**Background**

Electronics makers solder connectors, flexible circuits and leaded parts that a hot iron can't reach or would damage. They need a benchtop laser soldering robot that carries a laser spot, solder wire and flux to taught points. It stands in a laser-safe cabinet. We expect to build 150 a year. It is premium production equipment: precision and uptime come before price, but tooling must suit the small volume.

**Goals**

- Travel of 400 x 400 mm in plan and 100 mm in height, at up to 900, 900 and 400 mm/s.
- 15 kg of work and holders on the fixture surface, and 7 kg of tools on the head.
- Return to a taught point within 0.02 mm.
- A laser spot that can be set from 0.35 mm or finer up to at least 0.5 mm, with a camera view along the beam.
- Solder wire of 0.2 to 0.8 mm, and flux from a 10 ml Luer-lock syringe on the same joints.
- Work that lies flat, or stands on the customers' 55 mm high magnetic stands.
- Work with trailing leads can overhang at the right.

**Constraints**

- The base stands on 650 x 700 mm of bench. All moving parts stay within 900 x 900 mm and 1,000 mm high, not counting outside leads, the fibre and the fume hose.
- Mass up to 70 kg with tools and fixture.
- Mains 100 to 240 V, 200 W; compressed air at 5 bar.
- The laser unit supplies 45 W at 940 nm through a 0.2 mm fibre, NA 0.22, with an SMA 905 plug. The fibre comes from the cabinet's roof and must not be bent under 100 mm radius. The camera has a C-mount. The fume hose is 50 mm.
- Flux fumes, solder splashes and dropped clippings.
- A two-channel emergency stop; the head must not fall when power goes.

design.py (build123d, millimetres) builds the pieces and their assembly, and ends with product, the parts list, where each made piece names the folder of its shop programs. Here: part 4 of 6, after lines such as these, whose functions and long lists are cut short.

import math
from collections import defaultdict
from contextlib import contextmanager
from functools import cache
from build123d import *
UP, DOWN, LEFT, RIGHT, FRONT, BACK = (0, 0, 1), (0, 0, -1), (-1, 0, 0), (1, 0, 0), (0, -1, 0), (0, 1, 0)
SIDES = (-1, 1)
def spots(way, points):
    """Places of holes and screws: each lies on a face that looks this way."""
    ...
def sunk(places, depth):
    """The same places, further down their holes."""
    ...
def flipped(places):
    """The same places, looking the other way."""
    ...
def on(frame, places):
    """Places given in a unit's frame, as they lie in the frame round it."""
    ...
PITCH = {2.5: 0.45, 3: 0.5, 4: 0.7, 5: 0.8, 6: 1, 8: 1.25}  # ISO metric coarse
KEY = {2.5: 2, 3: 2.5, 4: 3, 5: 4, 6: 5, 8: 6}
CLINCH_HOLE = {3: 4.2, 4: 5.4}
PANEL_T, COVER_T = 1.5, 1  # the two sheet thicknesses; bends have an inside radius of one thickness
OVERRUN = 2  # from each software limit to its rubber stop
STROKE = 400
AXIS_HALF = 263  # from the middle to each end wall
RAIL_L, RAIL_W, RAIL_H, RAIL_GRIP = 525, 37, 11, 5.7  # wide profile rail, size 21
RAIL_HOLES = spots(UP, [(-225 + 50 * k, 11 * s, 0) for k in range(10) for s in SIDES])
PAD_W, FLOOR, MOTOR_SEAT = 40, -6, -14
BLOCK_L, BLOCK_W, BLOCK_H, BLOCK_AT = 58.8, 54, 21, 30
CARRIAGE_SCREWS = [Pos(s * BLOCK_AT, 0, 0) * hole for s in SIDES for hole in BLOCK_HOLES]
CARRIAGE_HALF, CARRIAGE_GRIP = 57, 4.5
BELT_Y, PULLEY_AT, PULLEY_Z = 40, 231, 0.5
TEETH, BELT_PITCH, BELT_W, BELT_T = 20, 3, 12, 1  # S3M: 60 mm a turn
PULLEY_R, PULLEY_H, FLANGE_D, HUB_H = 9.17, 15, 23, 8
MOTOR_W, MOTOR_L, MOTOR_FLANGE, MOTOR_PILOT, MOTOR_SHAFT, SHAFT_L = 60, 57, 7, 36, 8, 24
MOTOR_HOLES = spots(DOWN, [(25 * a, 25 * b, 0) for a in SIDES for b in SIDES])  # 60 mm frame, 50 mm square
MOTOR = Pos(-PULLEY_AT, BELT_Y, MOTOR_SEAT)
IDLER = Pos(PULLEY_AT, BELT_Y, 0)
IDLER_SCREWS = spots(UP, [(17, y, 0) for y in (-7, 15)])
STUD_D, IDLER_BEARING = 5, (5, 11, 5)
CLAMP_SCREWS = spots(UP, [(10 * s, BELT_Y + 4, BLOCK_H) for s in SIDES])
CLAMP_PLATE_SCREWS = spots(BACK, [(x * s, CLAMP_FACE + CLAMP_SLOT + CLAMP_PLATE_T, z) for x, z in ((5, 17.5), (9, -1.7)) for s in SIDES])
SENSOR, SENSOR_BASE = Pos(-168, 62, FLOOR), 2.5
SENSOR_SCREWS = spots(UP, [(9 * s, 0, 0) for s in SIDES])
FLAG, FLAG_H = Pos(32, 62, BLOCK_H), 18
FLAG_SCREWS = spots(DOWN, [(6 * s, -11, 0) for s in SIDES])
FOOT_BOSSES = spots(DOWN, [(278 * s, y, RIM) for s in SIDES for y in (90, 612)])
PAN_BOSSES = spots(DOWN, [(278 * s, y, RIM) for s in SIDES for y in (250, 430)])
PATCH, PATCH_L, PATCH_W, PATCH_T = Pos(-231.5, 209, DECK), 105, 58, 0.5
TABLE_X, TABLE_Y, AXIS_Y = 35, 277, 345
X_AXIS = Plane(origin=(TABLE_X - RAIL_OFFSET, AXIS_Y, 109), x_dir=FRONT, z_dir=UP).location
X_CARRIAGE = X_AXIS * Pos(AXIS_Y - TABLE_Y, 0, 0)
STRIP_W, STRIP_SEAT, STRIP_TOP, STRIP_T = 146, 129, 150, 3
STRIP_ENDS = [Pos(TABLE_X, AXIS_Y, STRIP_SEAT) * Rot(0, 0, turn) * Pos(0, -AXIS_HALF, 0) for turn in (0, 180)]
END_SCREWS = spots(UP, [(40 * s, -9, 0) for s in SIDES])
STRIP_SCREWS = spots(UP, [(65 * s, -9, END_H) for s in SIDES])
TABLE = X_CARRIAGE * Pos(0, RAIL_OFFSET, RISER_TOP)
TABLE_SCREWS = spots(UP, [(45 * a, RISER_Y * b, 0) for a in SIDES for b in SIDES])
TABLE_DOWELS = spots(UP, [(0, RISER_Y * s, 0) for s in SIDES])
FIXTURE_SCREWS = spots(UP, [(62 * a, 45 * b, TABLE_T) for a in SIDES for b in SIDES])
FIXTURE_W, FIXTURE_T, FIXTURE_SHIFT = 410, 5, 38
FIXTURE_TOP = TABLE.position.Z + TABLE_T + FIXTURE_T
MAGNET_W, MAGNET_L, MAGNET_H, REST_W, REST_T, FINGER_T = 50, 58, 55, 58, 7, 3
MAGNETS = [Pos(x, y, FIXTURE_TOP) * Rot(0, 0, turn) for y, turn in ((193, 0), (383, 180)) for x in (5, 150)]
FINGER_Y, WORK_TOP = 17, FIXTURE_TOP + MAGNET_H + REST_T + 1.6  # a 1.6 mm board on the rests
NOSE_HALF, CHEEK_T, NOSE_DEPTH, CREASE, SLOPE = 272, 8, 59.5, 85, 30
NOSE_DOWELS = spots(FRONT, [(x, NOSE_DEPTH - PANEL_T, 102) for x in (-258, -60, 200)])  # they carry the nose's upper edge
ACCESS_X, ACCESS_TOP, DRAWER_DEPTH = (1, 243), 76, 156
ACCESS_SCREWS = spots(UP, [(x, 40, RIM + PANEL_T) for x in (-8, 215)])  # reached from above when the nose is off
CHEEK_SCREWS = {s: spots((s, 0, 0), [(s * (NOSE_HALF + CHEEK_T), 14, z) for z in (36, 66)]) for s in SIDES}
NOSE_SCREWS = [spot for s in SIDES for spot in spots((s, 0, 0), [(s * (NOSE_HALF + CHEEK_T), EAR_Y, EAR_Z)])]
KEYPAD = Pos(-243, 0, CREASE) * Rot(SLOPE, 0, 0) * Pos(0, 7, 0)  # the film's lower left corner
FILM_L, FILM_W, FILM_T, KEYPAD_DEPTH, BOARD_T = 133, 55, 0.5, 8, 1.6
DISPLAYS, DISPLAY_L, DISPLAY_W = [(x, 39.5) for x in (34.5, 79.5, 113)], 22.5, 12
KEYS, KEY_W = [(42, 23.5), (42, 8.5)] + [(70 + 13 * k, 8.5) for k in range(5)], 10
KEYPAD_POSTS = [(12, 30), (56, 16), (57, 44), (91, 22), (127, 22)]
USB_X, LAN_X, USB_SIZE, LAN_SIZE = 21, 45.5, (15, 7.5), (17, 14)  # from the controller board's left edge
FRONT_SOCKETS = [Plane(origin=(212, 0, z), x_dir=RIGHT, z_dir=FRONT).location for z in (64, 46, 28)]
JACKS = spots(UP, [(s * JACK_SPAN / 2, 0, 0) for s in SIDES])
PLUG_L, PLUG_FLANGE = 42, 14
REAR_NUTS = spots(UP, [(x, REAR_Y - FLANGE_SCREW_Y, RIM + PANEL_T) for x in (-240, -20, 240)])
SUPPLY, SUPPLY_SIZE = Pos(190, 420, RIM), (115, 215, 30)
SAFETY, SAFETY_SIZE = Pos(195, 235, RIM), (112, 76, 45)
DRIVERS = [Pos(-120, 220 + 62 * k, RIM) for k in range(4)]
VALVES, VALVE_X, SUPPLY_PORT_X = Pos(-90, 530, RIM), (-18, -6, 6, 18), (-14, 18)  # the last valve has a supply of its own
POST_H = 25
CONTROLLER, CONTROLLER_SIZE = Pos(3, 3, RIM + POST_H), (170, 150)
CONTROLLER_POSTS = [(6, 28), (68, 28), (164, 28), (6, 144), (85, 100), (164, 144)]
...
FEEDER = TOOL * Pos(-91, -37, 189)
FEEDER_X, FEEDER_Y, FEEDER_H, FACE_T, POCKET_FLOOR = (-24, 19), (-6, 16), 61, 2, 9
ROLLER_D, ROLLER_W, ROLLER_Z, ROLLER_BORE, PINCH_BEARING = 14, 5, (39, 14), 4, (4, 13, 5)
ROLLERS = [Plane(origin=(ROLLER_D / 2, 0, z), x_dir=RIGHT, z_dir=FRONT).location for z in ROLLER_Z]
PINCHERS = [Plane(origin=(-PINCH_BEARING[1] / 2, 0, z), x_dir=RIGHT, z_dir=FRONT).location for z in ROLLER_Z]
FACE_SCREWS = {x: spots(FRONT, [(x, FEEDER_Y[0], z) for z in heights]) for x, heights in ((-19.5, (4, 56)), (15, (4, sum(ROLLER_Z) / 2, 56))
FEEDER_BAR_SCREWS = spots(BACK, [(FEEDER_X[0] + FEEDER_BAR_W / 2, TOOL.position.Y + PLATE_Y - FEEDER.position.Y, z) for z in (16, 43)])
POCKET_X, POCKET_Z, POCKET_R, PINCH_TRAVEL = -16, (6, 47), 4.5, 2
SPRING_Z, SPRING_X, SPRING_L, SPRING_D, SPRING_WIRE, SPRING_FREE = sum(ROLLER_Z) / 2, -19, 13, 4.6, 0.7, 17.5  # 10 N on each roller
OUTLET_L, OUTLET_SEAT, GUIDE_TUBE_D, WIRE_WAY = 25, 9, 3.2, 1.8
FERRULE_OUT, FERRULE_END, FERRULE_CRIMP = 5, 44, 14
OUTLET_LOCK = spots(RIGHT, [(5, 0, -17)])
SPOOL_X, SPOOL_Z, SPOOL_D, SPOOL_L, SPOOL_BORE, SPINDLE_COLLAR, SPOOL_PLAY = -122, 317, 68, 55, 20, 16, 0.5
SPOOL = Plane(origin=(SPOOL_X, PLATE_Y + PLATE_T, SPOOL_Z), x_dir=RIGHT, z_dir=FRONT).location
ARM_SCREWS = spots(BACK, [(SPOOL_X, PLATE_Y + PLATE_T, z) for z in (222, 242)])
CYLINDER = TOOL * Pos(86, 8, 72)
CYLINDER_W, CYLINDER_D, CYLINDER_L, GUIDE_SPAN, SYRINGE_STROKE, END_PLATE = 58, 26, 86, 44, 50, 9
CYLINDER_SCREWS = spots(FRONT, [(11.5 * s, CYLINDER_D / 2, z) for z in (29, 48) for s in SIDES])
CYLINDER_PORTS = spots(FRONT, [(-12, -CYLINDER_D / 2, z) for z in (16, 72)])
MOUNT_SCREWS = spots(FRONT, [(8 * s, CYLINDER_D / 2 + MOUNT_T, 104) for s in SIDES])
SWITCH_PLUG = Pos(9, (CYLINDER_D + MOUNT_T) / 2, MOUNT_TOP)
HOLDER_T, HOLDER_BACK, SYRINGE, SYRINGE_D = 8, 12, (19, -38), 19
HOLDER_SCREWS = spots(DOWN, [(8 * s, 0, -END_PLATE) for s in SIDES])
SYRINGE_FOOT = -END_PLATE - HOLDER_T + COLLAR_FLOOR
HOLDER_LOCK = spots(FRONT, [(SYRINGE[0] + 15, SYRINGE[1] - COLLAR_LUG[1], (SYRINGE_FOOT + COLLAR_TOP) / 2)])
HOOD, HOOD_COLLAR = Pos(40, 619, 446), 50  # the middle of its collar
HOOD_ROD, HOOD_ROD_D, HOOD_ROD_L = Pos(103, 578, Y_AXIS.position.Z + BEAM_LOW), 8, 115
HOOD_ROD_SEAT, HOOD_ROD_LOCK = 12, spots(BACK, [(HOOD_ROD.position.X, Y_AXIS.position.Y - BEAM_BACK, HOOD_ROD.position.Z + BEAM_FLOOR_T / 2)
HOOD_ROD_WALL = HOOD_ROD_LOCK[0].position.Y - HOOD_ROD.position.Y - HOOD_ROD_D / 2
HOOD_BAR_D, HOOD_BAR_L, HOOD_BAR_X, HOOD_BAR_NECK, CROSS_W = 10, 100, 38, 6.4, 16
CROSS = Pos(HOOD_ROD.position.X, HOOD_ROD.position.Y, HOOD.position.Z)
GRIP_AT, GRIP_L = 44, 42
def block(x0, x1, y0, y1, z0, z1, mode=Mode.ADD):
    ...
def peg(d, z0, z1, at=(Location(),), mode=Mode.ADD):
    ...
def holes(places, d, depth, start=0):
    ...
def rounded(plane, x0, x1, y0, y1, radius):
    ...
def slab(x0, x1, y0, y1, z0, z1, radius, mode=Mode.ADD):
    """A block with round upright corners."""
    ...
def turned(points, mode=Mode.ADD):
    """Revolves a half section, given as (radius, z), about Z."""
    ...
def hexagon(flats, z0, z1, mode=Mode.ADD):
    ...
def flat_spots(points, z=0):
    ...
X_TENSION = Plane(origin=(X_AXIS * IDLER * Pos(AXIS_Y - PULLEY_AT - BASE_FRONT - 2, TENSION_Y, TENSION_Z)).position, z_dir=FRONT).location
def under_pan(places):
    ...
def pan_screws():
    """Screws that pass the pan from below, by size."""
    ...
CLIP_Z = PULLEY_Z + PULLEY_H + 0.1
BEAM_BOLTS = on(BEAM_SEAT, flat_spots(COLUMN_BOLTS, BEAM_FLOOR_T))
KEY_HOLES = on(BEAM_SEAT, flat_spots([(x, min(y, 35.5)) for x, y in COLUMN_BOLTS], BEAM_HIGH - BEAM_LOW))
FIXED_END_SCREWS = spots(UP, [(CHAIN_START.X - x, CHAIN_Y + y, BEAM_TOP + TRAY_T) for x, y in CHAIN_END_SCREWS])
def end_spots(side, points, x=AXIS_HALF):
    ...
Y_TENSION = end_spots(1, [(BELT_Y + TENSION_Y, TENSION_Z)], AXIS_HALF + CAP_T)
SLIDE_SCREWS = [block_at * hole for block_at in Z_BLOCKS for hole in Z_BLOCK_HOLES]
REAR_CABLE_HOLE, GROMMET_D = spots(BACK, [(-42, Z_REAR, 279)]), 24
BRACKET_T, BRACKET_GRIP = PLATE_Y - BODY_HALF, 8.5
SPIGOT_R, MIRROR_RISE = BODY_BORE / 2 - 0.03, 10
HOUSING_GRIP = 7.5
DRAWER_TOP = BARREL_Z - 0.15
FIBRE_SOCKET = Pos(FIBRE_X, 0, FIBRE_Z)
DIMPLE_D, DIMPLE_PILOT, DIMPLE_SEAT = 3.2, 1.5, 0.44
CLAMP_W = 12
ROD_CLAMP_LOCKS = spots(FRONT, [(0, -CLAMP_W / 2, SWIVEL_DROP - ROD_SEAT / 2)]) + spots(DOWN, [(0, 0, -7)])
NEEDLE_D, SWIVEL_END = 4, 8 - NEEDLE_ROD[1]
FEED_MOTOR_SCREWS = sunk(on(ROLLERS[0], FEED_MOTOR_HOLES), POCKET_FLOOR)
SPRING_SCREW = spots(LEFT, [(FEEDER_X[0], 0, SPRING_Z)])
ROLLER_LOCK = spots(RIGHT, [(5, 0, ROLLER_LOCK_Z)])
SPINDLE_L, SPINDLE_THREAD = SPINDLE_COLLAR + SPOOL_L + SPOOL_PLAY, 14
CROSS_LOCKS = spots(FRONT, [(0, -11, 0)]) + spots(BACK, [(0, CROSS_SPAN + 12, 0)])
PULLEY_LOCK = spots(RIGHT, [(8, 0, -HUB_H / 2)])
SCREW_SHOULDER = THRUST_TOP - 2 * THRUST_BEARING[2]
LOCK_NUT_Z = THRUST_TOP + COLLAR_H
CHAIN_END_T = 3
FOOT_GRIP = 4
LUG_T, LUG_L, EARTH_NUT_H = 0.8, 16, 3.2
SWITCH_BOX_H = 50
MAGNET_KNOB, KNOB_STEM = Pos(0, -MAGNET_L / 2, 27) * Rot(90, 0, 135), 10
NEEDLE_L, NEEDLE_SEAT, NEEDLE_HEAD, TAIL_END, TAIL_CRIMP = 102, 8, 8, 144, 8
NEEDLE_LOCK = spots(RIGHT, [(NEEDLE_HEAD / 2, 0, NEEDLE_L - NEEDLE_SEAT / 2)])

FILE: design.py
def make_cylinder_rods():
    with BuildPart() as part:
        slab(-28, 28, -11, 11, -END_PLATE, -1, 1.5)
        peg(6, -1, 148, [Pos(s * GUIDE_SPAN / 2, 0, 0) for s in SIDES])
        peg(6, -1, 14 + SYRINGE_STROKE)
        peg(11.9, 14 + SYRINGE_STROKE, 24 + SYRINGE_STROKE)
        holes(HOLDER_SCREWS, 4, END_PLATE - 1)
    return part.part


def make_switch_plug():
    with BuildPart() as part:
        turned([(0, -6), (3, -6), (3, 0), (3.5, 0), (3.5, 5), (6, 5), (6, 16), (3.5, 16), (3.5, 21), (0, 21)])
    return part.part


SYRINGE_L, LUER_L, TIP_L = 80, 12, 28


def make_syringe():
    r = SYRINGE_D / 2
    with BuildPart() as part:
        turned([(1, -LUER_L), (2, -LUER_L), (2.2, -5), (r - 1.7, -1), (r - 1.7, 0), (r, 0), (r, SYRINGE_L - 2), (r + 3, SYRINGE_L - 2), (r + 3, SYRINGE_L), (r - 1.5, SYRINGE_L), (r - 1.5, 1), (1, -3)])
    return part.part


def make_syringe_adapter():
    with BuildPart() as part:
        turned([(1.5, 0), (13, 0), (14, 4), (14, 27), (9, 32), (9, 48), (7, 51), (1.5, 51)])
    return part.part


def make_dispense_tip():
    with BuildPart() as part:
        turned([(0.3, -TIP_L), (0.6, -TIP_L), (0.6, -9), (1.8, -8), (3.2, 0), (0.3, 0)])
    return part.part


def make_fume_hood():
    """A flared mouth on a box, with the collar for the hose on top."""
    rows = ((-119, 204, 68), (-100, 190, 64), (-32, 66, 60), (30, 66, 60))  # y, width, height
    with BuildPart() as part:
        for wall, mode in ((0, Mode.ADD), (2.5, Mode.SUBTRACT)):
            sections = [rounded(Plane.XZ.offset(-y + wall * (y > 0)), -w / 2 + wall, w / 2 - wall, -56 - h / 2 + wall, -56 + h / 2 - wall, 9 - wall) for y, w, h in rows]
            loft(sections, ruled=True, mode=mode)
        peg(HOOD_COLLAR, -27, 22)
        peg(HOOD_COLLAR - 5, -30, 22, mode=Mode.SUBTRACT)
    return part.part


def make_pipe_clamp():
    r = HOOD_COLLAR / 2
    with BuildPart() as part:
        peg(HOOD_COLLAR + 6, -9, 9)
        for s in SIDES:  # its ears, with their screws
            block(s * r, s * (r + 12), -5, 5, -7, 7)
            peg(9, 5, 11, spots(FRONT, [(s * (r + 7.5), 0, 0)]))
        peg(13, r, HOOD_BAR_X, spots(RIGHT, [(0, 0, 0)]))
        peg(HOOD_COLLAR, -9, 9, mode=Mode.SUBTRACT)
        holes(spots(RIGHT, [(HOOD_BAR_X, 0, 0)]), 8, 10)
    return part.part


def make_bar_grip():
    r = HOOD_BAR_D / 2 - 0.2  # stretched by 4 %
    with BuildPart() as part:
        turned([(r, GRIP_AT), (7, GRIP_AT), (8.5, GRIP_AT + 3), (8.5, GRIP_AT + GRIP_L - 8), (6.5, GRIP_AT + GRIP_L), (r, GRIP_AT + GRIP_L)])
    return part.part


def make_flex_circuit():
    """The work: a flexible circuit with a row of pins."""
    with BuildPart() as part:
        with BuildSketch():
            with Locations((8, 22)):
                SlotOverall(84, 44)
                SlotOverall(48, 16, mode=Mode.SUBTRACT)
            with Locations((-18, -18)):
                Rectangle(54, 17, rotation=-30)
            with Locations((-24, 0)):
                Rectangle(16, 24)
        extrude(amount=0.8)
        peg(1.6, 0.8, 6, [Pos(-18, -18, 0) * Rot(0, 0, -30) * Pos(6 * k, 0, 0) for k in range(-3, 4)])
    return part.part


def make_wired_part():
    """The work: a plug housing on its carrier, with leads to be soldered."""
    with BuildPart() as part:
        slab(-21, 21, -14, 14, 0, 16, 1)
        block(-14, 14, -9, 11, 16, 48)
        peg(2.5, 48, 78, [Pos(x, 0, 0) for x in (-4, 0, 4)])
    return part.part


def make_work_jig():
    with BuildPart() as part:
        slab(-28, 28, -45, 45, 0, 6, 2)
        for y in (-30, 30):
            block(-26, 26, y - 9, y + 9, 6, 11)
        peg(6, 11, 14, flat_spots([(-17, 30), (0, 30), (17, 30), (-7, -30), (10, -30)]))
    return part.part


# ==== Standard fasteners
@cache
def fastener(standard):
    kind, size = standard.split()
    m, length = (*map(float, size.strip("M").split("x")), 0)[:2]
    r = m / 2
    with BuildPart() as part:
        if kind == "ISO4762":
            head = {2.5: 4.5, 3: 5.5, 4: 7, 5: 8.5, 6: 10, 8: 13}[m] / 2
            turned([(0, -length), (r, -length), (r, 0), (head, 0), (head, 0.9 * m), (head - 0.1 * m, m), (0, m)])
            hexagon(KEY[m], 0.45 * m, m, Mode.SUBTRACT)
        elif kind == "ISO7380":
            turned([(0, -length), (r, -length), (r, 0), (0.95 * m, 0), (0.95 * m, 0.08 * m), (0.78 * m, 0.3 * m), (0.42 * m, 0.55 * m), (0, 0.55 * m)])
            hexagon(0.63 * m, 0.2 * m, m, Mode.SUBTRACT)
        elif kind == "ISO10642":
            turned([(0, -length), (r, -length), (r, -0.62 * m), (1.12 * m, 0), (0, 0)])
            hexagon(0.63 * m, -0.44 * m, 0, Mode.SUBTRACT)
        elif kind == "ISO4026":
            turned([(0, -length), (0.77 * r, -length), (r, 0.12 * m - length), (r, 0), (0, 0)])
            hexagon(r, -0.39 * length, 0, Mode.SUBTRACT)
        elif kind == "ISO2338":
            turned([(0, 0), (r - 0.4, 0), (r, 0.4), (r, length - 0.4), (r - 0.4, length), (0, length)])
        elif kind in ("ISO4032", "ISO4035"):
            hexagon({4: 7, 10: 16}[m], 0, 0.8 * m if kind == "ISO4032" else r)
            peg(m, 0, m, mode=Mode.SUBTRACT)
        elif kind == "ISO10511":
            hexagon(7, 0, 3.2)
            peg(6.6, 3.2, 5)
            peg(m, 0, 5, mode=Mode.SUBTRACT)
        elif kind == "CLINCH":  # nuts, standoffs and studs clinch into the sheet by a knurl or undercut, which is not drawn
            turned([(r, -0.9), (CLINCH_HOLE[m] / 2, -0.9), (CLINCH_HOLE[m] / 2, 0), (0.8 * m + 0.75, 0), (0.8 * m + 0.75, r), (r, r)])
        elif kind == "STANDOFF":
            turned([(r, 0), (CLINCH_HOLE[m] / 2, 0), (CLINCH_HOLE[m] / 2, length), (r, length)])
        elif kind == "STUD":
            peg(m, 0, length)
        elif kind == "DIN6799":
            peg(9, 0, 0.7)
            peg(m, 0, 0.7, mode=Mode.SUBTRACT)
            block(0, 5, -1.67, 1.67, 0, 0.7, Mode.SUBTRACT)
    return part.part


# ==== Where every copy lies, what it moves with, and the order of assembly
PLACES, BODIES, JOINS, STEPS, JOINTS, COUPLES, STOPS, FOLLOWERS = defaultdict(list), defaultdict(list, frame=[]), [], [[]], [], [], [], []
FASTENERS = {"ISO4762": "Cap screw", "ISO7380": "Button screw", "ISO10642": "Countersunk screw", "ISO4026": "Set screw", "ISO2338": "Dowel", "ISO4032": "Hex nut",
             "ISO4035": "Thin nut", "ISO10511": "Lock nut", "CLINCH": "Clinch nut", "STANDOFF": "Standoff", "STUD": "Stud", "DIN6799": "E-clip"}
HOME = Location()


def xyz(vector):
    return [round(value, 4) + 0 for value in Vector(vector)]


def towards(place, way=UP):
    """A direction of this frame, as it lies in the product."""
    return xyz((place * Pos(way)).position - place.position)


def fit(name, body, *places):
    """Enters copies of a piece and gives their names."""
    first = len(PLACES[name])
    PLACES[name] += places
    names = [f"{name}-{k + 1}" for k in range(first, len(PLACES[name]))]
    BODIES[body] += names
    return names


def put(names, way=UP, travel=40, **more):
    STEPS[-1].append({"put": names, **({"from": xyz(way), "travel": travel} if way else {}), **more})
    return names


def join(names, other, how):
    JOINS.extend([name, other[0], how] for name in names)
    return names


def fasten(standard, body, places, travel=0, **more):
    """Standard parts, each put in along its own axis."""
    kind, size = standard.split()
    travel = travel or 12 + float(size.split("x")[1] if "x" in size else 0)
    names = fit(f"{FASTENERS[kind]} {size}", body, *places)
    ways = [towards(place, DOWN if kind in ("STANDOFF", "STUD") else UP) for place in places]
    for way in [way for k, way in enumerate(ways) if way not in ways[:k]]:
        put([name for name, own in zip(names, ways) if own == way], way, travel, **more)
    return names


def lock(m, length, body, places, reach):
    """Set screws whose tips lie this far under the face; those on turning shafts go in with thread locker."""
    return fasten(f"ISO4026 M{m}x{length}", body, sunk(places, reach - length))


@contextmanager
def built_aside(name, way=UP, travel=60, **more):
    STEPS.append([])
    yield
    steps = STEPS.pop()
    STEPS[-1].append({"group": name, "steps": steps})
    put(["@" + name], way, travel, **more)


def joint(name, kind, parent, child, place, way=UP, **more):
    JOINTS.append({"name": name, "type": kind, "on": parent, "moves": child, "at": xyz(place.position), "axis": towards(place, way), **more})


def bearing(number, inner, outer, place, way):
    rings = fit(f"Bearing {number} inner ring", inner, place), fit(f"Bearing {number} outer ring", outer, place)
    put(rings[0] + rings[1], way, 20)
    return rings


def fit_rail(rail, block, frame, places, grip, blocks, fixed, moving, entry):
    """A rail with its blocks, which are pushed aside for the screws under them."""
    names = fit(block, moving, *blocks)
    put(fit(rail, fixed, frame) + names, *entry)
    middle = sum((frame.inverse() * place).position.X for place in blocks) / len(blocks)
    covered = [abs(place.position.X - middle) < 68 for place in places]
    screws = sunk(on(frame, places), -grip)
    fasten("ISO4762 M4x14", fixed, [screw for screw, hidden in zip(screws, covered) if not hidden])
    fasten("ISO4762 M4x14", fixed, [screw for screw, hidden in zip(screws, covered) if hidden], aside={name: towards(frame, (-math.copysign(135, middle), 0, 0)) for name in names})
    return names


def fit_sensor(place, body):
    put(fit("Home sensor", body, place), towards(place), 50)
    fasten("ISO4762 M3x8", body, sunk(on(place, SENSOR_SCREWS), -SENSOR_BASE))


def fit_flag(place, body):
    put(fit("Home flag", body, place), towards(place, DOWN))
    fasten("ISO7380 M3x6", body, sunk(on(place, FLAG_SCREWS), -COVER_T))


def fit_bumper(place, body, seat):
    return join(put(fit("Bumper", body, place), towards(place, DOWN), 10), seat, "glue")


def fit_axis(name, frame, carriage, plate, moving, way, entry):
    """Rail, motor, idler, belt, sensor and carriage of the X or the Y axis."""
    up, down, motor, idler = towards(frame), towards(frame, DOWN), frame * MOTOR, frame * IDLER
    turning, idling, wheel = f"{name} rotor", f"{name} idler", Pos(0, 0, PULLEY_Z)
    fit_rail("Rail", "Guide block", frame, RAIL_HOLES, RAIL_GRIP, [carriage * Pos(s * BLOCK_AT, 0, 0) for s in SIDES], "frame", moving, entry)
    with built_aside(f"{name} motor", down, 110):
        put(fit("Motor", "frame", motor) + fit("Rotor", turning, motor) + fit("Encoder", "frame", motor * Pos(0, 0, -MOTOR_L)))
        place = motor * Pos(0, 0, -MOTOR_SEAT) * wheel
        pulley_copy = put(fit("Pulley", turning, place), up)
        lock(4, 4, turning, on(place, PULLEY_LOCK), 4.5)
    fasten("ISO4762 M4x14", "frame", sunk(on(motor, MOTOR_HOLES), -MOTOR_FLANGE))
    with built_aside(f"{name} idler", up):
        seat = put(fit("Idler block", "frame", idler))
        stud = join(put(fit("Idler stud", "frame", idler), up), seat, "press")
        with built_aside(f"{name} idler pulley", up, 30):
            idler_copy = put(fit("Idler", idling, idler * wheel))
            for z, side in ((0, down), (PULLEY_H - IDLER_BEARING[2], up)):
                _, outer = bearing(685, "frame", idling, idler * wheel * Pos(0, 0, z), side)
                join(outer, idler_copy, "press")
        join(put(fit("E-clip 4", "frame", idler * Pos(0, 0, CLIP_Z + 0.05)), towards(frame, LEFT), 12), stud, "snap")
    fasten("ISO4762 M4x12", "frame", on(idler, IDLER_SCREWS))
    fit_sensor(frame * SENSOR, "frame")
    # The endless belt gets its clamp on the bench, and is laid over both pulleys while the idler is slack; it is drawn without its teeth
    with built_aside(f"{name} belt clamp", up):
        clamp = put(fit("Belt clamp", moving, carriage))
        put(fit("Clamp plate", moving, carriage), towards(frame, BACK), 20)
        fasten("ISO4762 M3x10", moving, on(carriage, CLAMP_PLATE_SCREWS))
    belt_copy = put(fit("Belt", "frame", frame * Pos(0, BELT_Y, PULLEY_Z)), None, in_place="wound")
    with built_aside(f"{name} carriage", *entry):
        plate_copy = put(fit(plate, moving, carriage))
        fit_flag(carriage * FLAG, moving)
    fasten("ISO4762 M5x10", moving, sunk(on(carriage, CARRIAGE_SCREWS), -CARRIAGE_GRIP))
    fasten("ISO4762 M3x10", moving, sunk(on(carriage, CLAMP_SCREWS), -CARRIAGE_GRIP))
    at, end = way * (frame.inverse() * carriage).position.X, STROKE / 2 + OVERRUN
    joint(name, "slide", "frame", moving, carriage, (way, 0, 0), range=[round(-end - at), round(end - at)])
    joint(f"{name} motor", "hinge", "frame", turning, motor)
    joint(f"{name} idler", "hinge", "frame", idling, idler)
    COUPLES.append({"follows": f"{name} motor", "drive": name, "ratio": -way * 360 / (TEETH * BELT_PITCH), "between": pulley_copy + clamp, "belt": belt_copy[0]})
    COUPLES.append({"follows": f"{name} idler", "drive": f"{name} motor", "between": idler_copy + pulley_copy, "belt": belt_copy[0]})
    return plate_copy, {side: round(way * side * end - at) for side in SIDES}


def fit_x_axis():
    saddle, ends = fit_axis("X", X_AXIS, X_CARRIAGE, "Saddle", "table", -1, (UP, 60))
    fasten("ISO10642 M4x35", "frame", [X_TENSION])
    for side, place in zip((1, -1), STRIP_ENDS):
        with built_aside(f"strip end at {ends[side]}"):
            bumper = fit_bumper(X_AXIS * end_spots(side, [BUMPER_AT])[0], "frame", put(fit("Strip end", "frame", place)))
        STOPS.append({"joint": "X", "at": ends[side], "between": saddle + bumper})
        fasten("ISO4762 M4x20", "frame", sunk(on(place, END_SCREWS), -12))
    put(fit("Cover strip", "frame", Pos(TABLE_X, AXIS_Y, STRIP_TOP - STRIP_T)))
    fasten("ISO7380 M4x8", "frame", [end * screw for end in STRIP_ENDS for screw in STRIP_SCREWS])
    join(fasten("ISO2338 4x16", "table", sunk(on(TABLE, TABLE_DOWELS), 9)), saddle, "press")
    put(fit("Table", "table", TABLE))
    fasten("ISO4762 M4x12", "table", sunk(on(TABLE, TABLE_SCREWS), -3.5))


def fit_fixture():
    plate = put(fit("Fixture plate", "table", TABLE))
    fasten("ISO10642 M5x12", "table", sunk(on(TABLE, FIXTURE_SCREWS), -FIXTURE_T))
    for k, place in enumerate(MAGNETS):
        top, knob = place * Pos(0, 0, MAGNET_H), place * MAGNET_KNOB
        finger = top * Pos(0, -FINGER_Y, REST_T)
        with built_aside(f"board stand {k + 1}"):
            magnet = join(fit("Magnet block", "table", place), plate, "magnet")
            put(magnet + join(fit("Magnet face", "table", place), magnet, "glue") + fit("Magnet knob", "table", knob))
            put(fit("Board rest", "table", top))
            fasten("ISO10642 M8x16", "table", [top * Pos(0, 0, REST_T)])
            put(fit("Board finger", "table", finger))
            put(fit("Finger screw", "table", finger * Pos(0, 0, FINGER_T)), UP, 20)
    join(put(fit("Flex circuit", "table", Pos(-80, 160, FIXTURE_TOP)) + fit("Work jig", "table", Pos(241, 252, FIXTURE_TOP)) + fit("Wired part", "table", Pos(253, 440, FIXTURE_TOP))), plate, "rests")


def fit_beam():
    join(fasten("ISO2338 6x16", "frame", on(COLUMN, flat_spots(COLUMN_DOWELS, -7))), ["Base-1"], "press")
    column = put(fit("Column", "frame", COLUMN))
    fasten("ISO4762 M8x45", "frame", flipped(on(COLUMN, flat_spots(COLUMN_BOLTS, -COLUMN_GRIP))))
    join(fasten("ISO2338 6x16", "frame", on(COLUMN, flat_spots(COLUMN_DOWELS, COLUMN_L - 9))), column, "press")
    beam = put(fit("Beam", "frame", Y_AXIS))
    fasten("ISO10642 M8x30", "frame", on(Y_AXIS, BEAM_BOLTS[:2]), travel=140)
    fasten("ISO4762 M8x30", "frame", on(Y_AXIS, BEAM_BOLTS[2:]), travel=140)
    join(put(fit("Hole plug", "frame", *on(Y_AXIS, KEY_HOLES)), UP, 10), beam, "press")
    carriage, ends = fit_axis("Y", Y_AXIS, Y_CARRIAGE, "Y carriage", "carriage", 1, (RIGHT, 550))
    for side, name in zip(SIDES, ("Left cap", "Right cap")):
        with built_aside(name.lower(), (side, 0, 0)):
            bumper = fit_bumper(Y_AXIS * end_spots(side, [BUMPER_AT])[0], "frame", put(fit(name, "frame", Y_AXIS)))
        STOPS.append({"joint": "Y", "at": ends[side], "between": carriage + bumper})
        fasten("ISO4762 M4x18", "frame", on(Y_AXIS, end_spots(side, CAP_SCREWS, AXIS_HALF + CAP_GRIP)))
    fasten("ISO10642 M4x30", "frame", on(Y_AXIS, Y_TENSION))
    put(fit("Beam strip", "frame", Y_AXIS), FRONT)
    fasten("ISO4762 M3x16", "frame", [Y_AXIS * spot for side in SIDES for spot in end_spots(side, BEAM_STRIP_SCREWS, AXIS_HALF + CAP_GRIP)])
    put(fit("Box post", "frame", *on(Y_AXIS, BOX_POSTS)), BACK, 15)
    put(fit("Motor box", "frame", Y_AXIS), BACK, 60)
    fasten("ISO7380 M4x6", "frame", sunk(on(Y_AXIS, BOX_POSTS), -BOX_DEPTH))
    join(fasten("ISO2338 4x28", "carriage", [Y_CARRIAGE * Pos(Z_SHIFT, y, BLOCK_H + 3) for y in SPACER_Y]), carriage, "press")
    put(fit("Spacer bar", "carriage", *[Y_CARRIAGE * Pos(0, y, BLOCK_H + Y_PLATE_T) for y in SPACER_Y]), FRONT)


def fit_z_unit():
    screw, motor = Z_UNIT * SCREW_AXIS, Z_UNIT * Z_MOTOR
    with built_aside("Z frame", FRONT):
        frame = put(fit("Z frame", "carriage", Z_UNIT))
        join(fasten("ISO2338 4x16", "carriage", sunk(on(Z_UNIT, TOP_PLATE_DOWELS), 9)), frame, "press")
        blocks = fit_rail("Z rail", "Z block", Z_UNIT * Z_RAIL, Z_RAIL_HOLES, 7.2, on(Z_UNIT, Z_BLOCKS), "carriage", "slide", (FRONT, 40))
        fit_sensor(Z_UNIT * Z_SENSOR, "carriage")
        with built_aside("foot plate", FRONT):
            foot = put(fit("Foot plate", "carriage", Z_UNIT))
            join(fasten("ISO2338 4x16", "carriage", sunk(on(Z_UNIT, FOOT_PLATE_DOWELS), 9)), foot, "press")
            low = fit_bumper(Z_UNIT * Pos(SLIDE_X, -17, FOOT_PLATE_T) * Rot(180, 0, 0), "carriage", foot)
        fasten("ISO10642 M4x20", "carriage", on(Z_UNIT, FOOT_PLATE_SCREWS))
    fasten("ISO4762 M5x25", "carriage", sunk(on(Z_UNIT, Z_BOLTS), Z_FRAME_T - CARRIAGE_GRIP))
    with built_aside("Z slide", FRONT):
        slide = put(fit("Z slide", "slide", Z_UNIT))
        fit_flag(Z_UNIT * Z_FLAG, "slide")
    fasten("ISO4762 M4x12", "slide", sunk(on(Z_UNIT, SLIDE_SCREWS), -5.5))
    with built_aside("ball screw", UP, 250):
        shaft, nut = fit("Ball screw", "screw", screw), fit("Ball nut", "slide", screw)
        put(shaft + nut)
        join(bearing(688, "screw", "carriage", screw * Pos(0, 0, END_BEARING_Z), DOWN)[0], shaft, "press")
        put(fit("Nut block", "slide", Z_UNIT), UP, 100)
        fasten("ISO4762 M4x14", "slide", sunk(on(screw, NUT_SCREWS), -NUT_FLANGE))
    fasten("ISO4762 M5x18", "slide", sunk(on(Z_UNIT, TONGUE_SCREWS), -TONGUE_T))
    with built_aside("top plate", UP, 110):
        top = put(fit("Top plate", "carriage", Z_UNIT))
        for k in range(2):
            bearing(7900, "screw", "carriage", screw * Pos(0, 0, SCREW_SHOULDER + k * THRUST_BEARING[2]), UP)
        put(fit("Bearing retainer", "carriage", screw * Pos(0, 0, THRUST_TOP)))
        fasten("ISO4762 M3x8", "carriage", sunk(on(screw, RETAINER_SCREWS), -THRUST_TOP - RETAINER_T))
        high = fit_bumper(Z_UNIT * Pos(SLIDE_X, SLIDE_FACE + SLIDE_T / 2, Z_FRAME_H), "carriage", top)
        put(fit("Z motor", "carriage", motor) + fit("Z rotor", "Z rotor", motor) + fit("Z encoder", "carriage", motor * Pos(0, 0, -Z_MOTOR_L) * Rot(0, 0, 180)), DOWN)
        fasten("ISO4762 M3x8", "carriage", sunk(on(motor, Z_MOTOR_HOLES), -MOTOR_WEB))
    fasten("ISO4762 M5x16", "carriage", sunk(on(Z_UNIT, TOP_PLATE_SCREWS), -7))
    put(fit("Screw collar", "screw", screw * Pos(0, 0, THRUST_TOP)))
    fasten("ISO4035 M10x1", "screw", [screw * Pos(0, 0, LOCK_NUT_Z)], 40)  # preloads the bearings; set with thread locker
    put(fit("Z brake", "carriage", screw), DOWN, 50)
    fasten("ISO4762 M3x30", "carriage", on(screw, BRAKE_SCREWS))
    put(fit("Brake armature", "screw", screw), DOWN, 20)
    lock(3, 4, "screw", on(screw, BRAKE_LOCK), 4.5)
    driven, driving = screw * Pos(0, 0, Z_PULLEY_Z + PULLEY_H) * Rot(180, 0, 0), motor * Pos(0, 0, Z_PULLEY_Z - Z_MOTOR.position.Z)
    pulleys = put(fit("Z motor pulley", "Z rotor", driving) + fit("Pulley", "screw", driven))
    lock(4, 4, "screw", on(driven, PULLEY_LOCK), 4.5)
    lock(4, 6, "Z rotor", on(driving, PULLEY_LOCK), 6)
    span = Z_MOTOR.position - SCREW_AXIS.position
    # An endless belt, laid over both pulleys while the motor is slack in its slots
    belt_copy = put(fit("Z belt", "carriage", screw * Pos(0, 0, Z_PULLEY_Z) * Rot(0, 0, math.degrees(math.atan2(span.Y, span.X))) * Pos(Z_BELT_SPAN / 2, 0, 0)), None, in_place="wound")
    with built_aside("Z cover", FRONT, 80):
        put(fit("Z cover", "carriage", Z_UNIT))
        put(fit("Conduit gland", "carriage", Z_UNIT * GLAND), UP, 20)
        put(fit("Gland nut", "carriage", *flipped(sunk([Z_UNIT * GLAND], COVER_T))), DOWN, 15)
    with built_aside("Z rear cover", BACK, 70):
        put(fit("Z rear cover", "carriage", Z_UNIT))
        put(fit("Grommet", "carriage", *on(Z_UNIT, REAR_CABLE_HOLE)), None, in_place="opened")
    fasten("ISO7380 M3x6", "carriage", sunk(on(Z_UNIT, Z_COVER_SCREWS + Z_HOOD_SCREWS), -COVER_T))
    with built_aside("chain shelf", BACK):
        shelf = put(fit("Chain shelf", "carriage", Z_UNIT))
        join(fasten("CLINCH M4", "carriage", flipped(sunk(on(Z_UNIT, SHELF_HOLES), SHELF_T))), shelf, "press")
    fasten("ISO7380 M4x10", "carriage", sunk(on(Z_UNIT, SHELF_SCREWS), -COVER_T - SHELF_T))
    joint("Z", "slide", "carriage", "slide", Z_UNIT * Z_BLOCKS[0], RIGHT, range=[-Z_STROKE - OVERRUN, OVERRUN])
    joint("Z screw", "hinge", "carriage", "screw", screw)
    joint("Z motor", "hinge", "carriage", "Z rotor", motor)
    COUPLES.append({"follows": "Z screw", "drive": "Z", "ratio": -360 / SCREW_LEAD, "between": shaft + nut, "unit": True})
    COUPLES.append({"follows": "Z motor", "drive": "Z screw", "between": pulleys, "belt": belt_copy[0]})
    STOPS.extend([{"joint": "Z", "at": OVERRUN, "between": slide + high}, {"joint": "Z", "at": -Z_STROKE - OVERRUN, "between": blocks[:1] + low}])


def link_body(k):
    return "frame" if k < LOWER_LINKS else f"link {k + 1}"


def link_bends(travel=0):
    """The angle at each moving link's first pin."""
    turns = link_angles(travel)
    return {k: turns[k] - turns[k - 1] for k in range(LOWER_LINKS, len(turns))}


def fit_chain():
    put(fit("Chain tray", "frame", Pos(0, CHAIN_Y, BEAM_TOP)) + fit("Chain guide", "frame", GUIDE))
    fasten("ISO10642 M4x10", "frame", sunk(TRAY_SCREWS, -TRAY_T))
    fasten("ISO7380 M3x6", "frame", sunk(on(GUIDE, GUIDE_SCREWS), -PANEL_T))
    put(fit("Chain fixed end", "frame", Pos(CHAIN_START)))
    fasten("ISO7380 M4x8", "frame", sunk(FIXED_END_SCREWS, -CHAIN_END_T))
    for k, place in enumerate(LINKS):  # the links snap together; the first seven lie on the tray over the whole travel, and have no joints
        put(fit("Chain link", link_body(k), place), None, in_place="opened")
    put(fit("Chain moving end", "carriage", MOVING_END), None, in_place="opened")
    fasten("ISO7380 M4x8", "carriage", sunk(on(Z_UNIT, SHELF_HOLES), -CHAIN_END_T))
    for k, bend in link_bends().items():
        joint(link_body(k), "hinge", link_body(k - 1), link_body(k), LINKS[k], FRONT, range=[-bend - LINK_BACK * (k > LOWER_LINKS), LINK_MOST - bend], limp=True)


NEEDLE_WAY = Vector(-math.cos(math.radians(NEEDLE_ANGLE)), 0, math.sin(math.radians(NEEDLE_ANGLE)))
NEEDLE = Rot(0, NEEDLE_ANGLE - 90, 0) * Rot(0, 0, 180)
GAS_FITTING = TOOL * Plane(origin=GAS_PORT[0].position, x_dir=LEFT, z_dir=BACK).location

def fit_head():
    def head(name, way=UP, travel=40, place=HOME, body="slide"):
        return put(fit(name, body, TOOL * place), way, travel)

    with built_aside("laser head", FRONT):
        barrel = head("Lens barrel")
        head("Lens", DOWN, 40, Pos(0, 0, UPPER_LENS_Z) * Rot(180, 0, 0))
        head("Lens spacer", DOWN)
        head("Lens", DOWN, 20, Pos(0, 0, FOCAL))
        head("Lens ring", DOWN, 15)
        join(head("Half mirror", (1, 0, 1), 20, Pos(0, 0, MIRROR_Z) * Rot(0, 45, 0)), barrel, "glue")
        with built_aside("accessory ring"):
            ring = head("Accessory ring")
            join(fasten("ISO2338 4x20", "slide", sunk(on(TOOL, ADJUSTER_DOWELS), EAR_T - 0.5)), ring, "press")
        lock(3, 5, "slide", on(TOOL, RING_LOCKS), 22 - BARREL_D / 2 + 0.05)
        with built_aside("head body"):
            body = head("Head body")
            join(head("Relay lens", UP, 30, Pos(0, 0, RELAY_Z)), body, "glue")
        fasten(f"ISO2338 4x{BARREL_PIN_L}", "slide", sunk(on(TOOL, BARREL_PIN), BARREL_PIN_L))
        lock(3, 6, "slide", on(TOOL, BARREL_LOCK), BODY_HALF - SPIGOT_R)
        head("Head bracket", BACK)
        fasten("ISO4762 M3x16", "slide", sunk(on(TOOL, BODY_SCREWS), -BRACKET_GRIP))
        with built_aside("fibre block", LEFT, 70):
            side = head("Fibre block")
            join(head("Collimator", UP, 35, Pos(FIBRE_X, 0, COLLIMATOR_Z)), side, "glue")  # with silicone, which takes up the metal's growth
            with built_aside("mirror cap", DOWN, 25):
                cap = head("Mirror cap")
                join(head("Fold mirror", UP, 10, Pos(FIBRE_X, 0, MIRROR_Z)), cap, "glue")
                head("Mirror ring", UP, 25, Pos(FIBRE_X, 0, SIDE_Z - MIRROR_GAP / 2))
            fasten("ISO4762 M2.5x8", "slide", sunk(on(TOOL, MIRROR_SCREWS), -MIRROR_GAP - MIRROR_CAP_T))
            with built_aside("shutter", UP, 10):
                shutter = head("Shutter")
                for k, d in PINHOLES.items():
                    join(head(f"Pinhole {round(1000 * d)}", UP, 10, Pos(FIBRE_X, k * SHUTTER_STEP, SHUTTER_Z + SHUTTER_T - PINHOLE_T)), shutter, "glue")
            lock(3, 8, "slide", on(TOOL, SHUTTER_LOCK), FIBRE_X + BODY_HALF + SIDE_L - SHUTTER_W / 2 + DIMPLE_SEAT)
            head("Fibre socket", UP, 10, FIBRE_SOCKET)
            fasten("ISO4762 M2.5x8", "slide", sunk(on(TOOL * FIBRE_SOCKET, SOCKET_SCREWS), -SOCKET_T))
        fasten("ISO4762 M3x30", "slide", sunk(on(TOOL, SIDE_SCREWS), -SIDE_GRIP))
        head("Glass housing", DOWN)
        fasten("ISO4762 M2.5x12", "slide", sunk(on(TOOL, HOUSING_SCREWS), -HOUSING_GRIP))
        with built_aside("glass drawer", FRONT, 45):
            head("Glass drawer")
            for k in (2, 1):
                head("Cover glass", UP, 10, Pos(0, 0, DRAWER_TOP - 0.1 - k * GLASS_T))
        lock(2.5, 8, "slide", on(TOOL, DRAWER_LOCK), (NOSE_D - DRAWER_W) / 2 + 0.1)
        head("Nozzle", DOWN, 15)
        put(fit("Gas fitting", "slide", GAS_FITTING), BACK, 15)
    fasten("ISO4762 M4x14", "slide", sunk(on(TOOL, BRACKET_SCREWS), -BRACKET_GRIP))
    head("Camera tube", UP, 25)
    fasten("ISO7380 M3x8", "slide", sunk(on(TOOL, TUBE_LOCK), BODY_HALF - SPIGOT_R - 8))  # holds the camera's focus, and is set with thread lock
    camera = TOOL * Pos(0, 0, CAMERA_Z)
    put(fit("Camera", "slide", camera) + fit("Camera plug", "slide", camera * Pos(0, 0, CAMERA_L)) + fit("Camera boot", "slide", camera * Pos(0, 0, CAMERA_L + 31)), UP, 60)
    head("Lower camera cover", FRONT, 80)
    lid = head("Upper camera cover", UP, 125)
    join(head("Hole plug", UP, 10, LID_PLUG), lid, "press")
    fasten("ISO7380 M3x6", "slide", sunk(on(TOOL, CAMERA_COVER_SCREWS[0] + CAMERA_COVER_SCREWS[1]), -COVER_T))
    head("Fibre plug", UP, 20, FIBRE_SOCKET)
    knob, travel = Pos(*THUMB_AT, ADJUSTER_TOP), ADJUSTER_TRAVEL
    head("Adjuster spring", UP, 20, Pos(*THUMB_AT, RING_Z + EAR_T))
    carrier = head("Needle adjuster", body="needle")
    screw = head("Adjuster screw", UP, 50, knob, "adjuster screw")
    nut = fasten("ISO10511 M4", "adjuster screw", flipped([TOOL * Pos(*THUMB_AT, RING_Z - travel)]))
    turn = round(360 * travel / PITCH[4])
    joint("needle", "slide", "slide", "needle", TOOL * knob, range=[-travel, travel])
    joint("adjuster screw", "screw", "slide", "adjuster screw", TOOL * knob, pitch=PITCH[4], range=[-turn, turn], holds_by=screw + carrier)
    FOLLOWERS.append({"joint": "needle", "between": carrier + screw, "toward": 1})
    STOPS.extend([{"joint": "needle", "at": -travel, "between": carrier + ring}, {"joint": "adjuster screw", "at": turn, "between": nut + ring}])
    with built_aside("needle holder", DOWN, 80):
        head("Rod clamp", UP, 20, SWIVEL, "needle")
        head("Holder rod", UP, 20, SWIVEL * Pos(0, 0, SWIVEL_DROP - ROD_SEAT), "needle")
        lock(3, 3, "needle", on(TOOL * SWIVEL, ROD_CLAMP_LOCKS[:1]), (CLAMP_W - ROD_D) / 2)
        swivel = Plane(origin=SWIVEL.position, x_dir=NEEDLE_WAY, z_dir=BACK).location
        head("Needle swivel", BACK, 20, swivel, "needle")
        lock(3, 4, "needle", on(TOOL * SWIVEL, ROD_CLAMP_LOCKS[1:]), 7 - ROD_D / 2)
        head("Needle", NEEDLE_WAY, 80, NEEDLE, "needle")
        lock(3, 6, "needle", [TOOL * swivel * Pos(0, 0, SWIVEL_END)], SWIVEL_END + NEEDLE_ROD[1] - NEEDLE_D / 2)
    fasten("ISO7380 M3x10", "needle", sunk(on(TOOL, ADJUSTER_LOCK), ADJUSTER_HALF - ROD_D / 2 - 10))
    head("Tube tail", NEEDLE_WAY, 15, NEEDLE, "needle")
    fasten("ISO4762 M2.5x4", "needle", sunk(on(TOOL * NEEDLE, NEEDLE_LOCK), (NEEDLE_HEAD - GUIDE_TUBE_D) / 2 + 0.03 - 4))
    with built_aside("lamp", DOWN, 80):
        lamp = TOOL * Pos(*LAMP_ROD, LAMP_Z)
        body = fit("Lamp", "slide", lamp)
        put(body + join(fit("Lamp bezel", "slide", lamp), body, "glue"))
        join(put(fit("Holder rod", "slide", lamp), UP, 15), body, "glue")  # with retaining compound; lamp and rod are changed as one
    fasten("ISO7380 M3x6", "slide", sunk(on(TOOL, LAMP_LOCK), 7 - ROD_D / 2 - 6))


def fit_feeder():
    feed, sense = on(FEEDER, ROLLERS)
    with built_aside("wire feeder", FRONT):
        housing = put(fit("Feeder body", "slide", FEEDER))
        put(fit("Wire encoder", "slide", sense) + fit("Wire encoder shaft", "sensing roller", sense), BACK)
        put(fit("Feed motor", "slide", feed) + fit("Feed motor shaft", "feed roller", feed), BACK)
        fasten("ISO10642 M3x12", "slide", on(FEEDER, FEED_MOTOR_SCREWS))
        rollers = [put(fit("Feed roller", body, place), FRONT, 20) for body, place in (("feed roller", feed), ("sensing roller", sense))]
        lock(2.5, 3, "feed roller", on(feed, ROLLER_LOCK), 3.5)
        lock(2.5, 3, "sensing roller", on(sense, ROLLER_LOCK), 3.5)
        joint("feed roller", "hinge", "slide", "feed roller", feed)
        joint("sensing roller", "hinge", "slide", "sensing roller", sense, holds_by="load")  # the wire turns it
        with built_aside("pinch slide", FRONT, 25):
            slide = put(fit("Pinch slide", "pinch slide", FEEDER))
            for k, place in enumerate(on(FEEDER, PINCHERS)):
                body = f"pinch roller {k + 1}"
                with built_aside(body, FRONT, 20):
                    pin = join(put(fit("Pinch pin", "pinch slide", place)), slide, "press")
                    inner, outer = bearing(624, "pinch slide", body, *sunk([place], PINCH_BEARING[2] / 2), BACK)
                    join(inner, pin, "press")
                joint(body, "hinge", "pinch slide", body, place)
                COUPLES.append({"follows": body, "drive": ("feed roller", "sensing roller")[k], "between": outer + rollers[k], "friction": True})
        put(fit("Pinch spring", "slide", FEEDER * Pos(SPRING_X, 0, SPRING_Z) * Rot(0, 90, 0)), LEFT, 25)
        join(lock(6, 5, "slide", on(FEEDER, SPRING_SCREW), SPRING_X - FEEDER_X[0]), housing, "glue")  # with thread locker
        put(fit("Wire outlet", "slide", FEEDER), DOWN, 15)
        put(fit("Tube ferrule", "slide", FEEDER), DOWN, 20)
        lock(2.5, 3, "slide", on(FEEDER, OUTLET_LOCK), 5 - FERRULE_OUT / 2)
        put(fit("Feeder face", "slide", FEEDER), FRONT, 15)
        put(fit("Feeder bar", "slide", FEEDER), BACK)
        for length, places in zip((30, 8), FACE_SCREWS.values()):
            fasten(f"ISO4762 M3x{length}", "slide", sunk(on(FEEDER, places), -FACE_T))
    fasten("ISO10642 M4x14", "slide", sunk(on(FEEDER, FEEDER_BAR_SCREWS), -PLATE_T))
    joint("pinch", "slide", "slide", "pinch slide", FEEDER * Pos(0, 0, SPRING_Z), RIGHT, range=[-PINCH_TRAVEL, 0])
    STOPS.extend([{"joint": "pinch", "at": 0, "between": ["Bearing 624 outer ring-1"] + rollers[0]}, {"joint": "pinch", "at": -PINCH_TRAVEL, "between": slide + housing}])


def fit_spool():
    spindle = TOOL * SPOOL
    spool, knob = spindle * Pos(0, 0, SPINDLE_COLLAR + SPOOL_PLAY / 2), spindle * Pos(0, 0, SPINDLE_L)
    put(fit("Spool arm", "slide", TOOL), BACK)
    fasten("ISO7380 M4x12", "slide", sunk(on(TOOL, ARM_SCREWS), -PLATE_T))
    put(fit("Spool spindle", "slide", spindle), FRONT)
    fasten("ISO4762 M6x16", "slide", flipped(sunk([spindle], PLATE_T)))
    put(fit("Spool", "spool", spool) + fit("Solder coil", "spool", spool), FRONT, 70)
    put(fit("Spool knob", "slide", knob) + fit("Knob stud", "slide", knob), FRONT, 20)
    joint("spool", "hinge", "slide", "spool", spindle, holds_by="load")  # the wire turns it, and its own weight on the spindle brakes it


SPEED_VALVES = [CYLINDER * Plane(origin=port.position, x_dir=RIGHT, z_dir=FRONT).location for port in CYLINDER_PORTS]
SYRINGE_AT = CYLINDER * Pos(*SYRINGE, SYRINGE_FOOT)


def fit_syringe():
    put(fit("Cylinder mount", "slide", CYLINDER), FRONT)
    fasten("ISO4762 M4x14", "slide", sunk(on(CYLINDER, MOUNT_SCREWS), -BRACKET_GRIP))
    put(fit("Switch plug", "slide", CYLINDER * SWITCH_PLUG), UP, 15)
    unit = put(fit("Cylinder", "slide", CYLINDER) + fit("Cylinder rods", "syringe", CYLINDER), FRONT)
    fasten("ISO4762 M4x30", "slide", sunk(on(CYLINDER, CYLINDER_SCREWS), 5 - CYLINDER_D))
    put(fit("Speed valve", "slide", *SPEED_VALVES), FRONT, 15)
    with built_aside("syringe", DOWN, 30):
        holder = put(fit("Syringe holder", "syringe", CYLINDER))
        put(join(fit("Syringe", "syringe", SYRINGE_AT), holder, "clamp") + fit("Syringe adapter", "syringe", SYRINGE_AT * Pos(0, 0, SYRINGE_L)) + fit("Dispense tip", "syringe", SYRINGE_AT * Pos(0, 0, -LUER_L)), UP, 60)
        fasten("ISO4762 M3x16", "syringe", on(CYLINDER, HOLDER_LOCK))
    fasten("ISO4762 M4x10", "syringe", sunk(on(CYLINDER, HOLDER_SCREWS), -3.5))
    joint("syringe", "slide", "slide", "syringe", CYLINDER, range=[-SYRINGE_STROKE, 0])
    STOPS.extend({"joint": "syringe", "at": at, "between": unit} for at in (-SYRINGE_STROKE, 0))


def fit_tools():
    join(fasten("ISO2338 4x28", "slide", sunk(on(TOOL, TOOL_DOWELS), SPACER_BACK - PLATE_Y + 8)), ["Z slide-1"], "press")
    put(fit("Tool spacer", "slide", TOOL), FRONT, 50)
    with built_aside("tool plate", FRONT):
        put(fit("Tool plate", "slide", TOOL))
        fit_feeder()
        fit_spool()
    fasten("ISO10642 M5x35", "slide", on(TOOL, TOOL_SCREWS))
    fit_head()
    fit_syringe()


def fit_hood():
    put(fit("Hood rod", "frame", HOOD_ROD), DOWN, 20)
    lock(4, 6, "frame", HOOD_ROD_LOCK, HOOD_ROD_WALL)
    with built_aside("fume hood", DOWN):
        hood = put(fit("Fume hood", "frame", HOOD))
        join(put(fit("Pipe clamp", "frame", HOOD)), hood, "clamp")
        along = HOOD * spots(RIGHT, [(HOOD_BAR_X, 0, 0)])[0]
        bar = put(fit("Hood bar", "frame", along), RIGHT, 20)
        put(fit("Cross clamp", "frame", CROSS), RIGHT, 90)
        join(put(fit("Bar grip", "frame", along), RIGHT, 60), bar, "press")
        lock(4, 6, "frame", on(CROSS, CROSS_LOCKS[1:]), 12 - HOOD_BAR_D / 2)
    lock(4, 6, "frame", on(CROSS, CROSS_LOCKS[:1]), 11 - HOOD_ROD_D / 2)


def fit_sockets(places):
    put(fit("D-sub socket", "frame", *places), towards(places[0], DOWN), 20)
    put(fit("Jack post", "frame", *[place * jack for place in places for jack in JACKS]), towards(places[0]), 15)


def fit_pan():
    """Supply, safety relay, drivers, valves and rear panel come off with it."""
    with built_aside("pan", DOWN, 130):
        pan = put(fit("Pan", "frame", HOME))
        join(fasten("STUD M4x12", "frame", [EARTH]) + fasten("CLINCH M4", "frame", flipped(sunk(NOSE_SCREWS, CHEEK_T + PANEL_T)) + under_pan(ACCESS_SCREWS)), pan, "press")
        z = PANEL_T + LUG_T
        put(fit("Toothed washer", "frame", EARTH * Pos(0, 0, PANEL_T)), UP, 15)
        for turn in (180, 230):  # the inlet's earth lies under a nut of its own, the supply's above it
            put(fit("Earth lug", "frame", EARTH * Pos(0, 0, z) * Rot(0, 0, turn)), UP, 15)
            fasten("ISO4032 M4", "frame", sunk([EARTH], -z - LUG_T))
            z += LUG_T + EARTH_NUT_H
        put(fit("Power supply", "frame", SUPPLY) + fit("Safety relay", "frame", SAFETY) + fit("Driver", "frame", *DRIVERS) + fit("Valve block", "frame", VALVES))
        fasten("ISO7380 M3x6", "frame", pan_screws()[3])
        with built_aside("rear panel"):
            panel = put(fit("Rear panel", "frame", HOME))
            join(fasten("CLINCH M4", "frame", REAR_NUTS), panel, "press")
            put(fit("Mains inlet", "frame", INLET) + fit("Fan", "frame", FAN), FRONT, 20)
            fasten("ISO7380 M3x8", "frame", on(INLET, INLET_SCREWS))
            fasten("ISO7380 M4x10", "frame", on(FAN, FAN_SCREWS))
            put(fit("Air inlet", "frame", *AIR_INLETS), BACK, 30)
            put(fit("Air inlet nut", "frame", *flipped(sunk(AIR_INLETS, PANEL_T))), FRONT, 25)
            fit_sockets(REAR_SOCKETS)
        fasten("ISO7380 M4x6", "frame", pan_screws()[4])
    fasten("ISO7380 M5x12", "frame", under_pan(PAN_BOSSES))
    put(fit("Foot", "frame", *under_pan(FOOT_BOSSES)), DOWN, 20)
    fasten("ISO4762 M5x16", "frame", sunk(under_pan(FOOT_BOSSES), -FOOT_GRIP))


def fit_nose():
    keypad, posts = KEYPAD * Pos(0, 0, -KEYPAD_DEPTH), on(CONTROLLER, flat_spots(CONTROLLER_POSTS))
    join(fasten("ISO2338 6x16", "frame", sunk(NOSE_DOWELS, 11)), ["Base-1"], "press")
    with built_aside("access panel", FRONT, DRAWER_DEPTH + 10):
        panel = put(fit("Access panel", "frame", HOME))
        join(fasten(f"STANDOFF M3x{POST_H}", "frame", sunk(posts, POST_H)), panel, "press")
        fit_sockets(FRONT_SOCKETS)
        with built_aside("controller", BACK, 30):
            board = put(fit("Controller board", "frame", CONTROLLER))
            join(put(fit("USB socket", "frame", CONTROLLER * Pos(USB_X, -2, BOARD_T)) + fit("LAN socket", "frame", CONTROLLER * Pos(LAN_X, -2, BOARD_T))), board, "solder")
        fasten("ISO7380 M3x6", "frame", sunk(posts, -BOARD_T))
    fasten("ISO7380 M4x6", "frame", ACCESS_SCREWS)
    with built_aside("nose", FRONT, 70):
        panel = put(fit("Front panel", "frame", HOME))
        join(fasten("CLINCH M3", "frame", flipped(sunk(CHEEK_SCREWS[-1] + CHEEK_SCREWS[1], CHEEK_T + PANEL_T))), panel, "press")
        join(fasten(f"STANDOFF M3x{KEYPAD_DEPTH}", "frame", flipped(on(KEYPAD, flat_spots(KEYPAD_POSTS)))), panel, "press")
        join(put(fit("Keypad film", "frame", KEYPAD), towards(KEYPAD), 10), panel, "glue")
        with built_aside("keypad", towards(KEYPAD, DOWN), 15):
            board = put(fit("Keypad board", "frame", *sunk([keypad], BOARD_T)))
            join(put(fit("Display", "frame", *[keypad * Pos(x, y) for x, y in DISPLAYS]) + fit("Key", "frame", *[keypad * Pos(x, y) for x, y in KEYS]), towards(KEYPAD), 15), board, "solder")
        fasten("ISO7380 M3x6", "frame", flipped(on(keypad, flat_spots(KEYPAD_POSTS, -BOARD_T))))
        for side, name in zip(SIDES, ("Left cheek", "Right cheek")):
            put(fit(name, "frame", HOME), (side, 0, 0), 20)
            fasten("ISO10642 M3x12", "frame", CHEEK_SCREWS[side])
    fasten("ISO10642 M4x12", "frame", NOSE_SCREWS)
    for place in FRONT_SOCKETS[:2]:
        put(fit("D-sub plug", "frame", place), FRONT, 15)
        put(fit("Plug screw", "frame", *sunk(on(place, JACKS), -PLUG_FLANGE)), FRONT, 30)
    put(fit("Bridge plug", "frame", FRONT_SOCKETS[2]), FRONT, 15)
    fasten("ISO4762 M2.5x12", "frame", sunk(on(FRONT_SOCKETS[2], JACKS), -PLUG_FLANGE))
    top = SWITCH_BOX * Pos(0, 0, SWITCH_BOX_H)
    put(fit("Switch box", "frame", SWITCH_BOX) + fit("Stop button", "frame", top * Pos(0, 38, 0)) + fit("Start button", "frame", top * Pos(0, -38, 0)))


def fit_all():
    base = put(fit("Base", "frame", HOME))
    join(put(fit("Deck patch", "frame", PATCH), UP, 10), base, "glue")
    for fit_unit in (fit_x_axis, fit_beam, fit_z_unit, fit_chain, fit_tools, fit_hood, fit_pan, fit_nose, fit_fixture):
        fit_unit()


# ==== The pieces
ALUMINIUM, SHEET_ALUMINIUM, EXTRUDED, CAST = "aluminium 6061-T6", "aluminium 5052-H32", "aluminium 6063-T6", "aluminium A356"
STEEL, SHEET_STEEL, ZINC_SHEET, STAINLESS, SHEET_STAINLESS = "mild steel S235", "steel DC01", "galvanised steel DX51D", "stainless steel 303", "stainless steel 304"
PAINT, SILVER, BLACK, DARK = "#d9d5cc paint", "aluminium", "black anodised", "#3b3b3d paint"


def made(material, finish, *names):
    return {name: {"folder": name.lower().replace(" ", "_"), "material": material, "finish": finish} for name in names}


def thread(d, places, depth, male=False, pitch=None):
    """Threads that run this far down from their places."""
    return [{"male": male, "d": d, "pitch": pitch or PITCH[d], "from": xyz(a.position), "to": xyz(b.position)} for a, b in zip(places, sunk(places, depth))]


def axial(d, z0, z1, male=False, pitch=None):
    return thread(d, [Pos(0, 0, z1)], z1 - z0, male, pitch)


def bought(name, material, finish, grams, threads=()):
    return {"bought": name, "material": material, "finish": finish, "grams": grams, **({"threads": threads} if threads else {})}
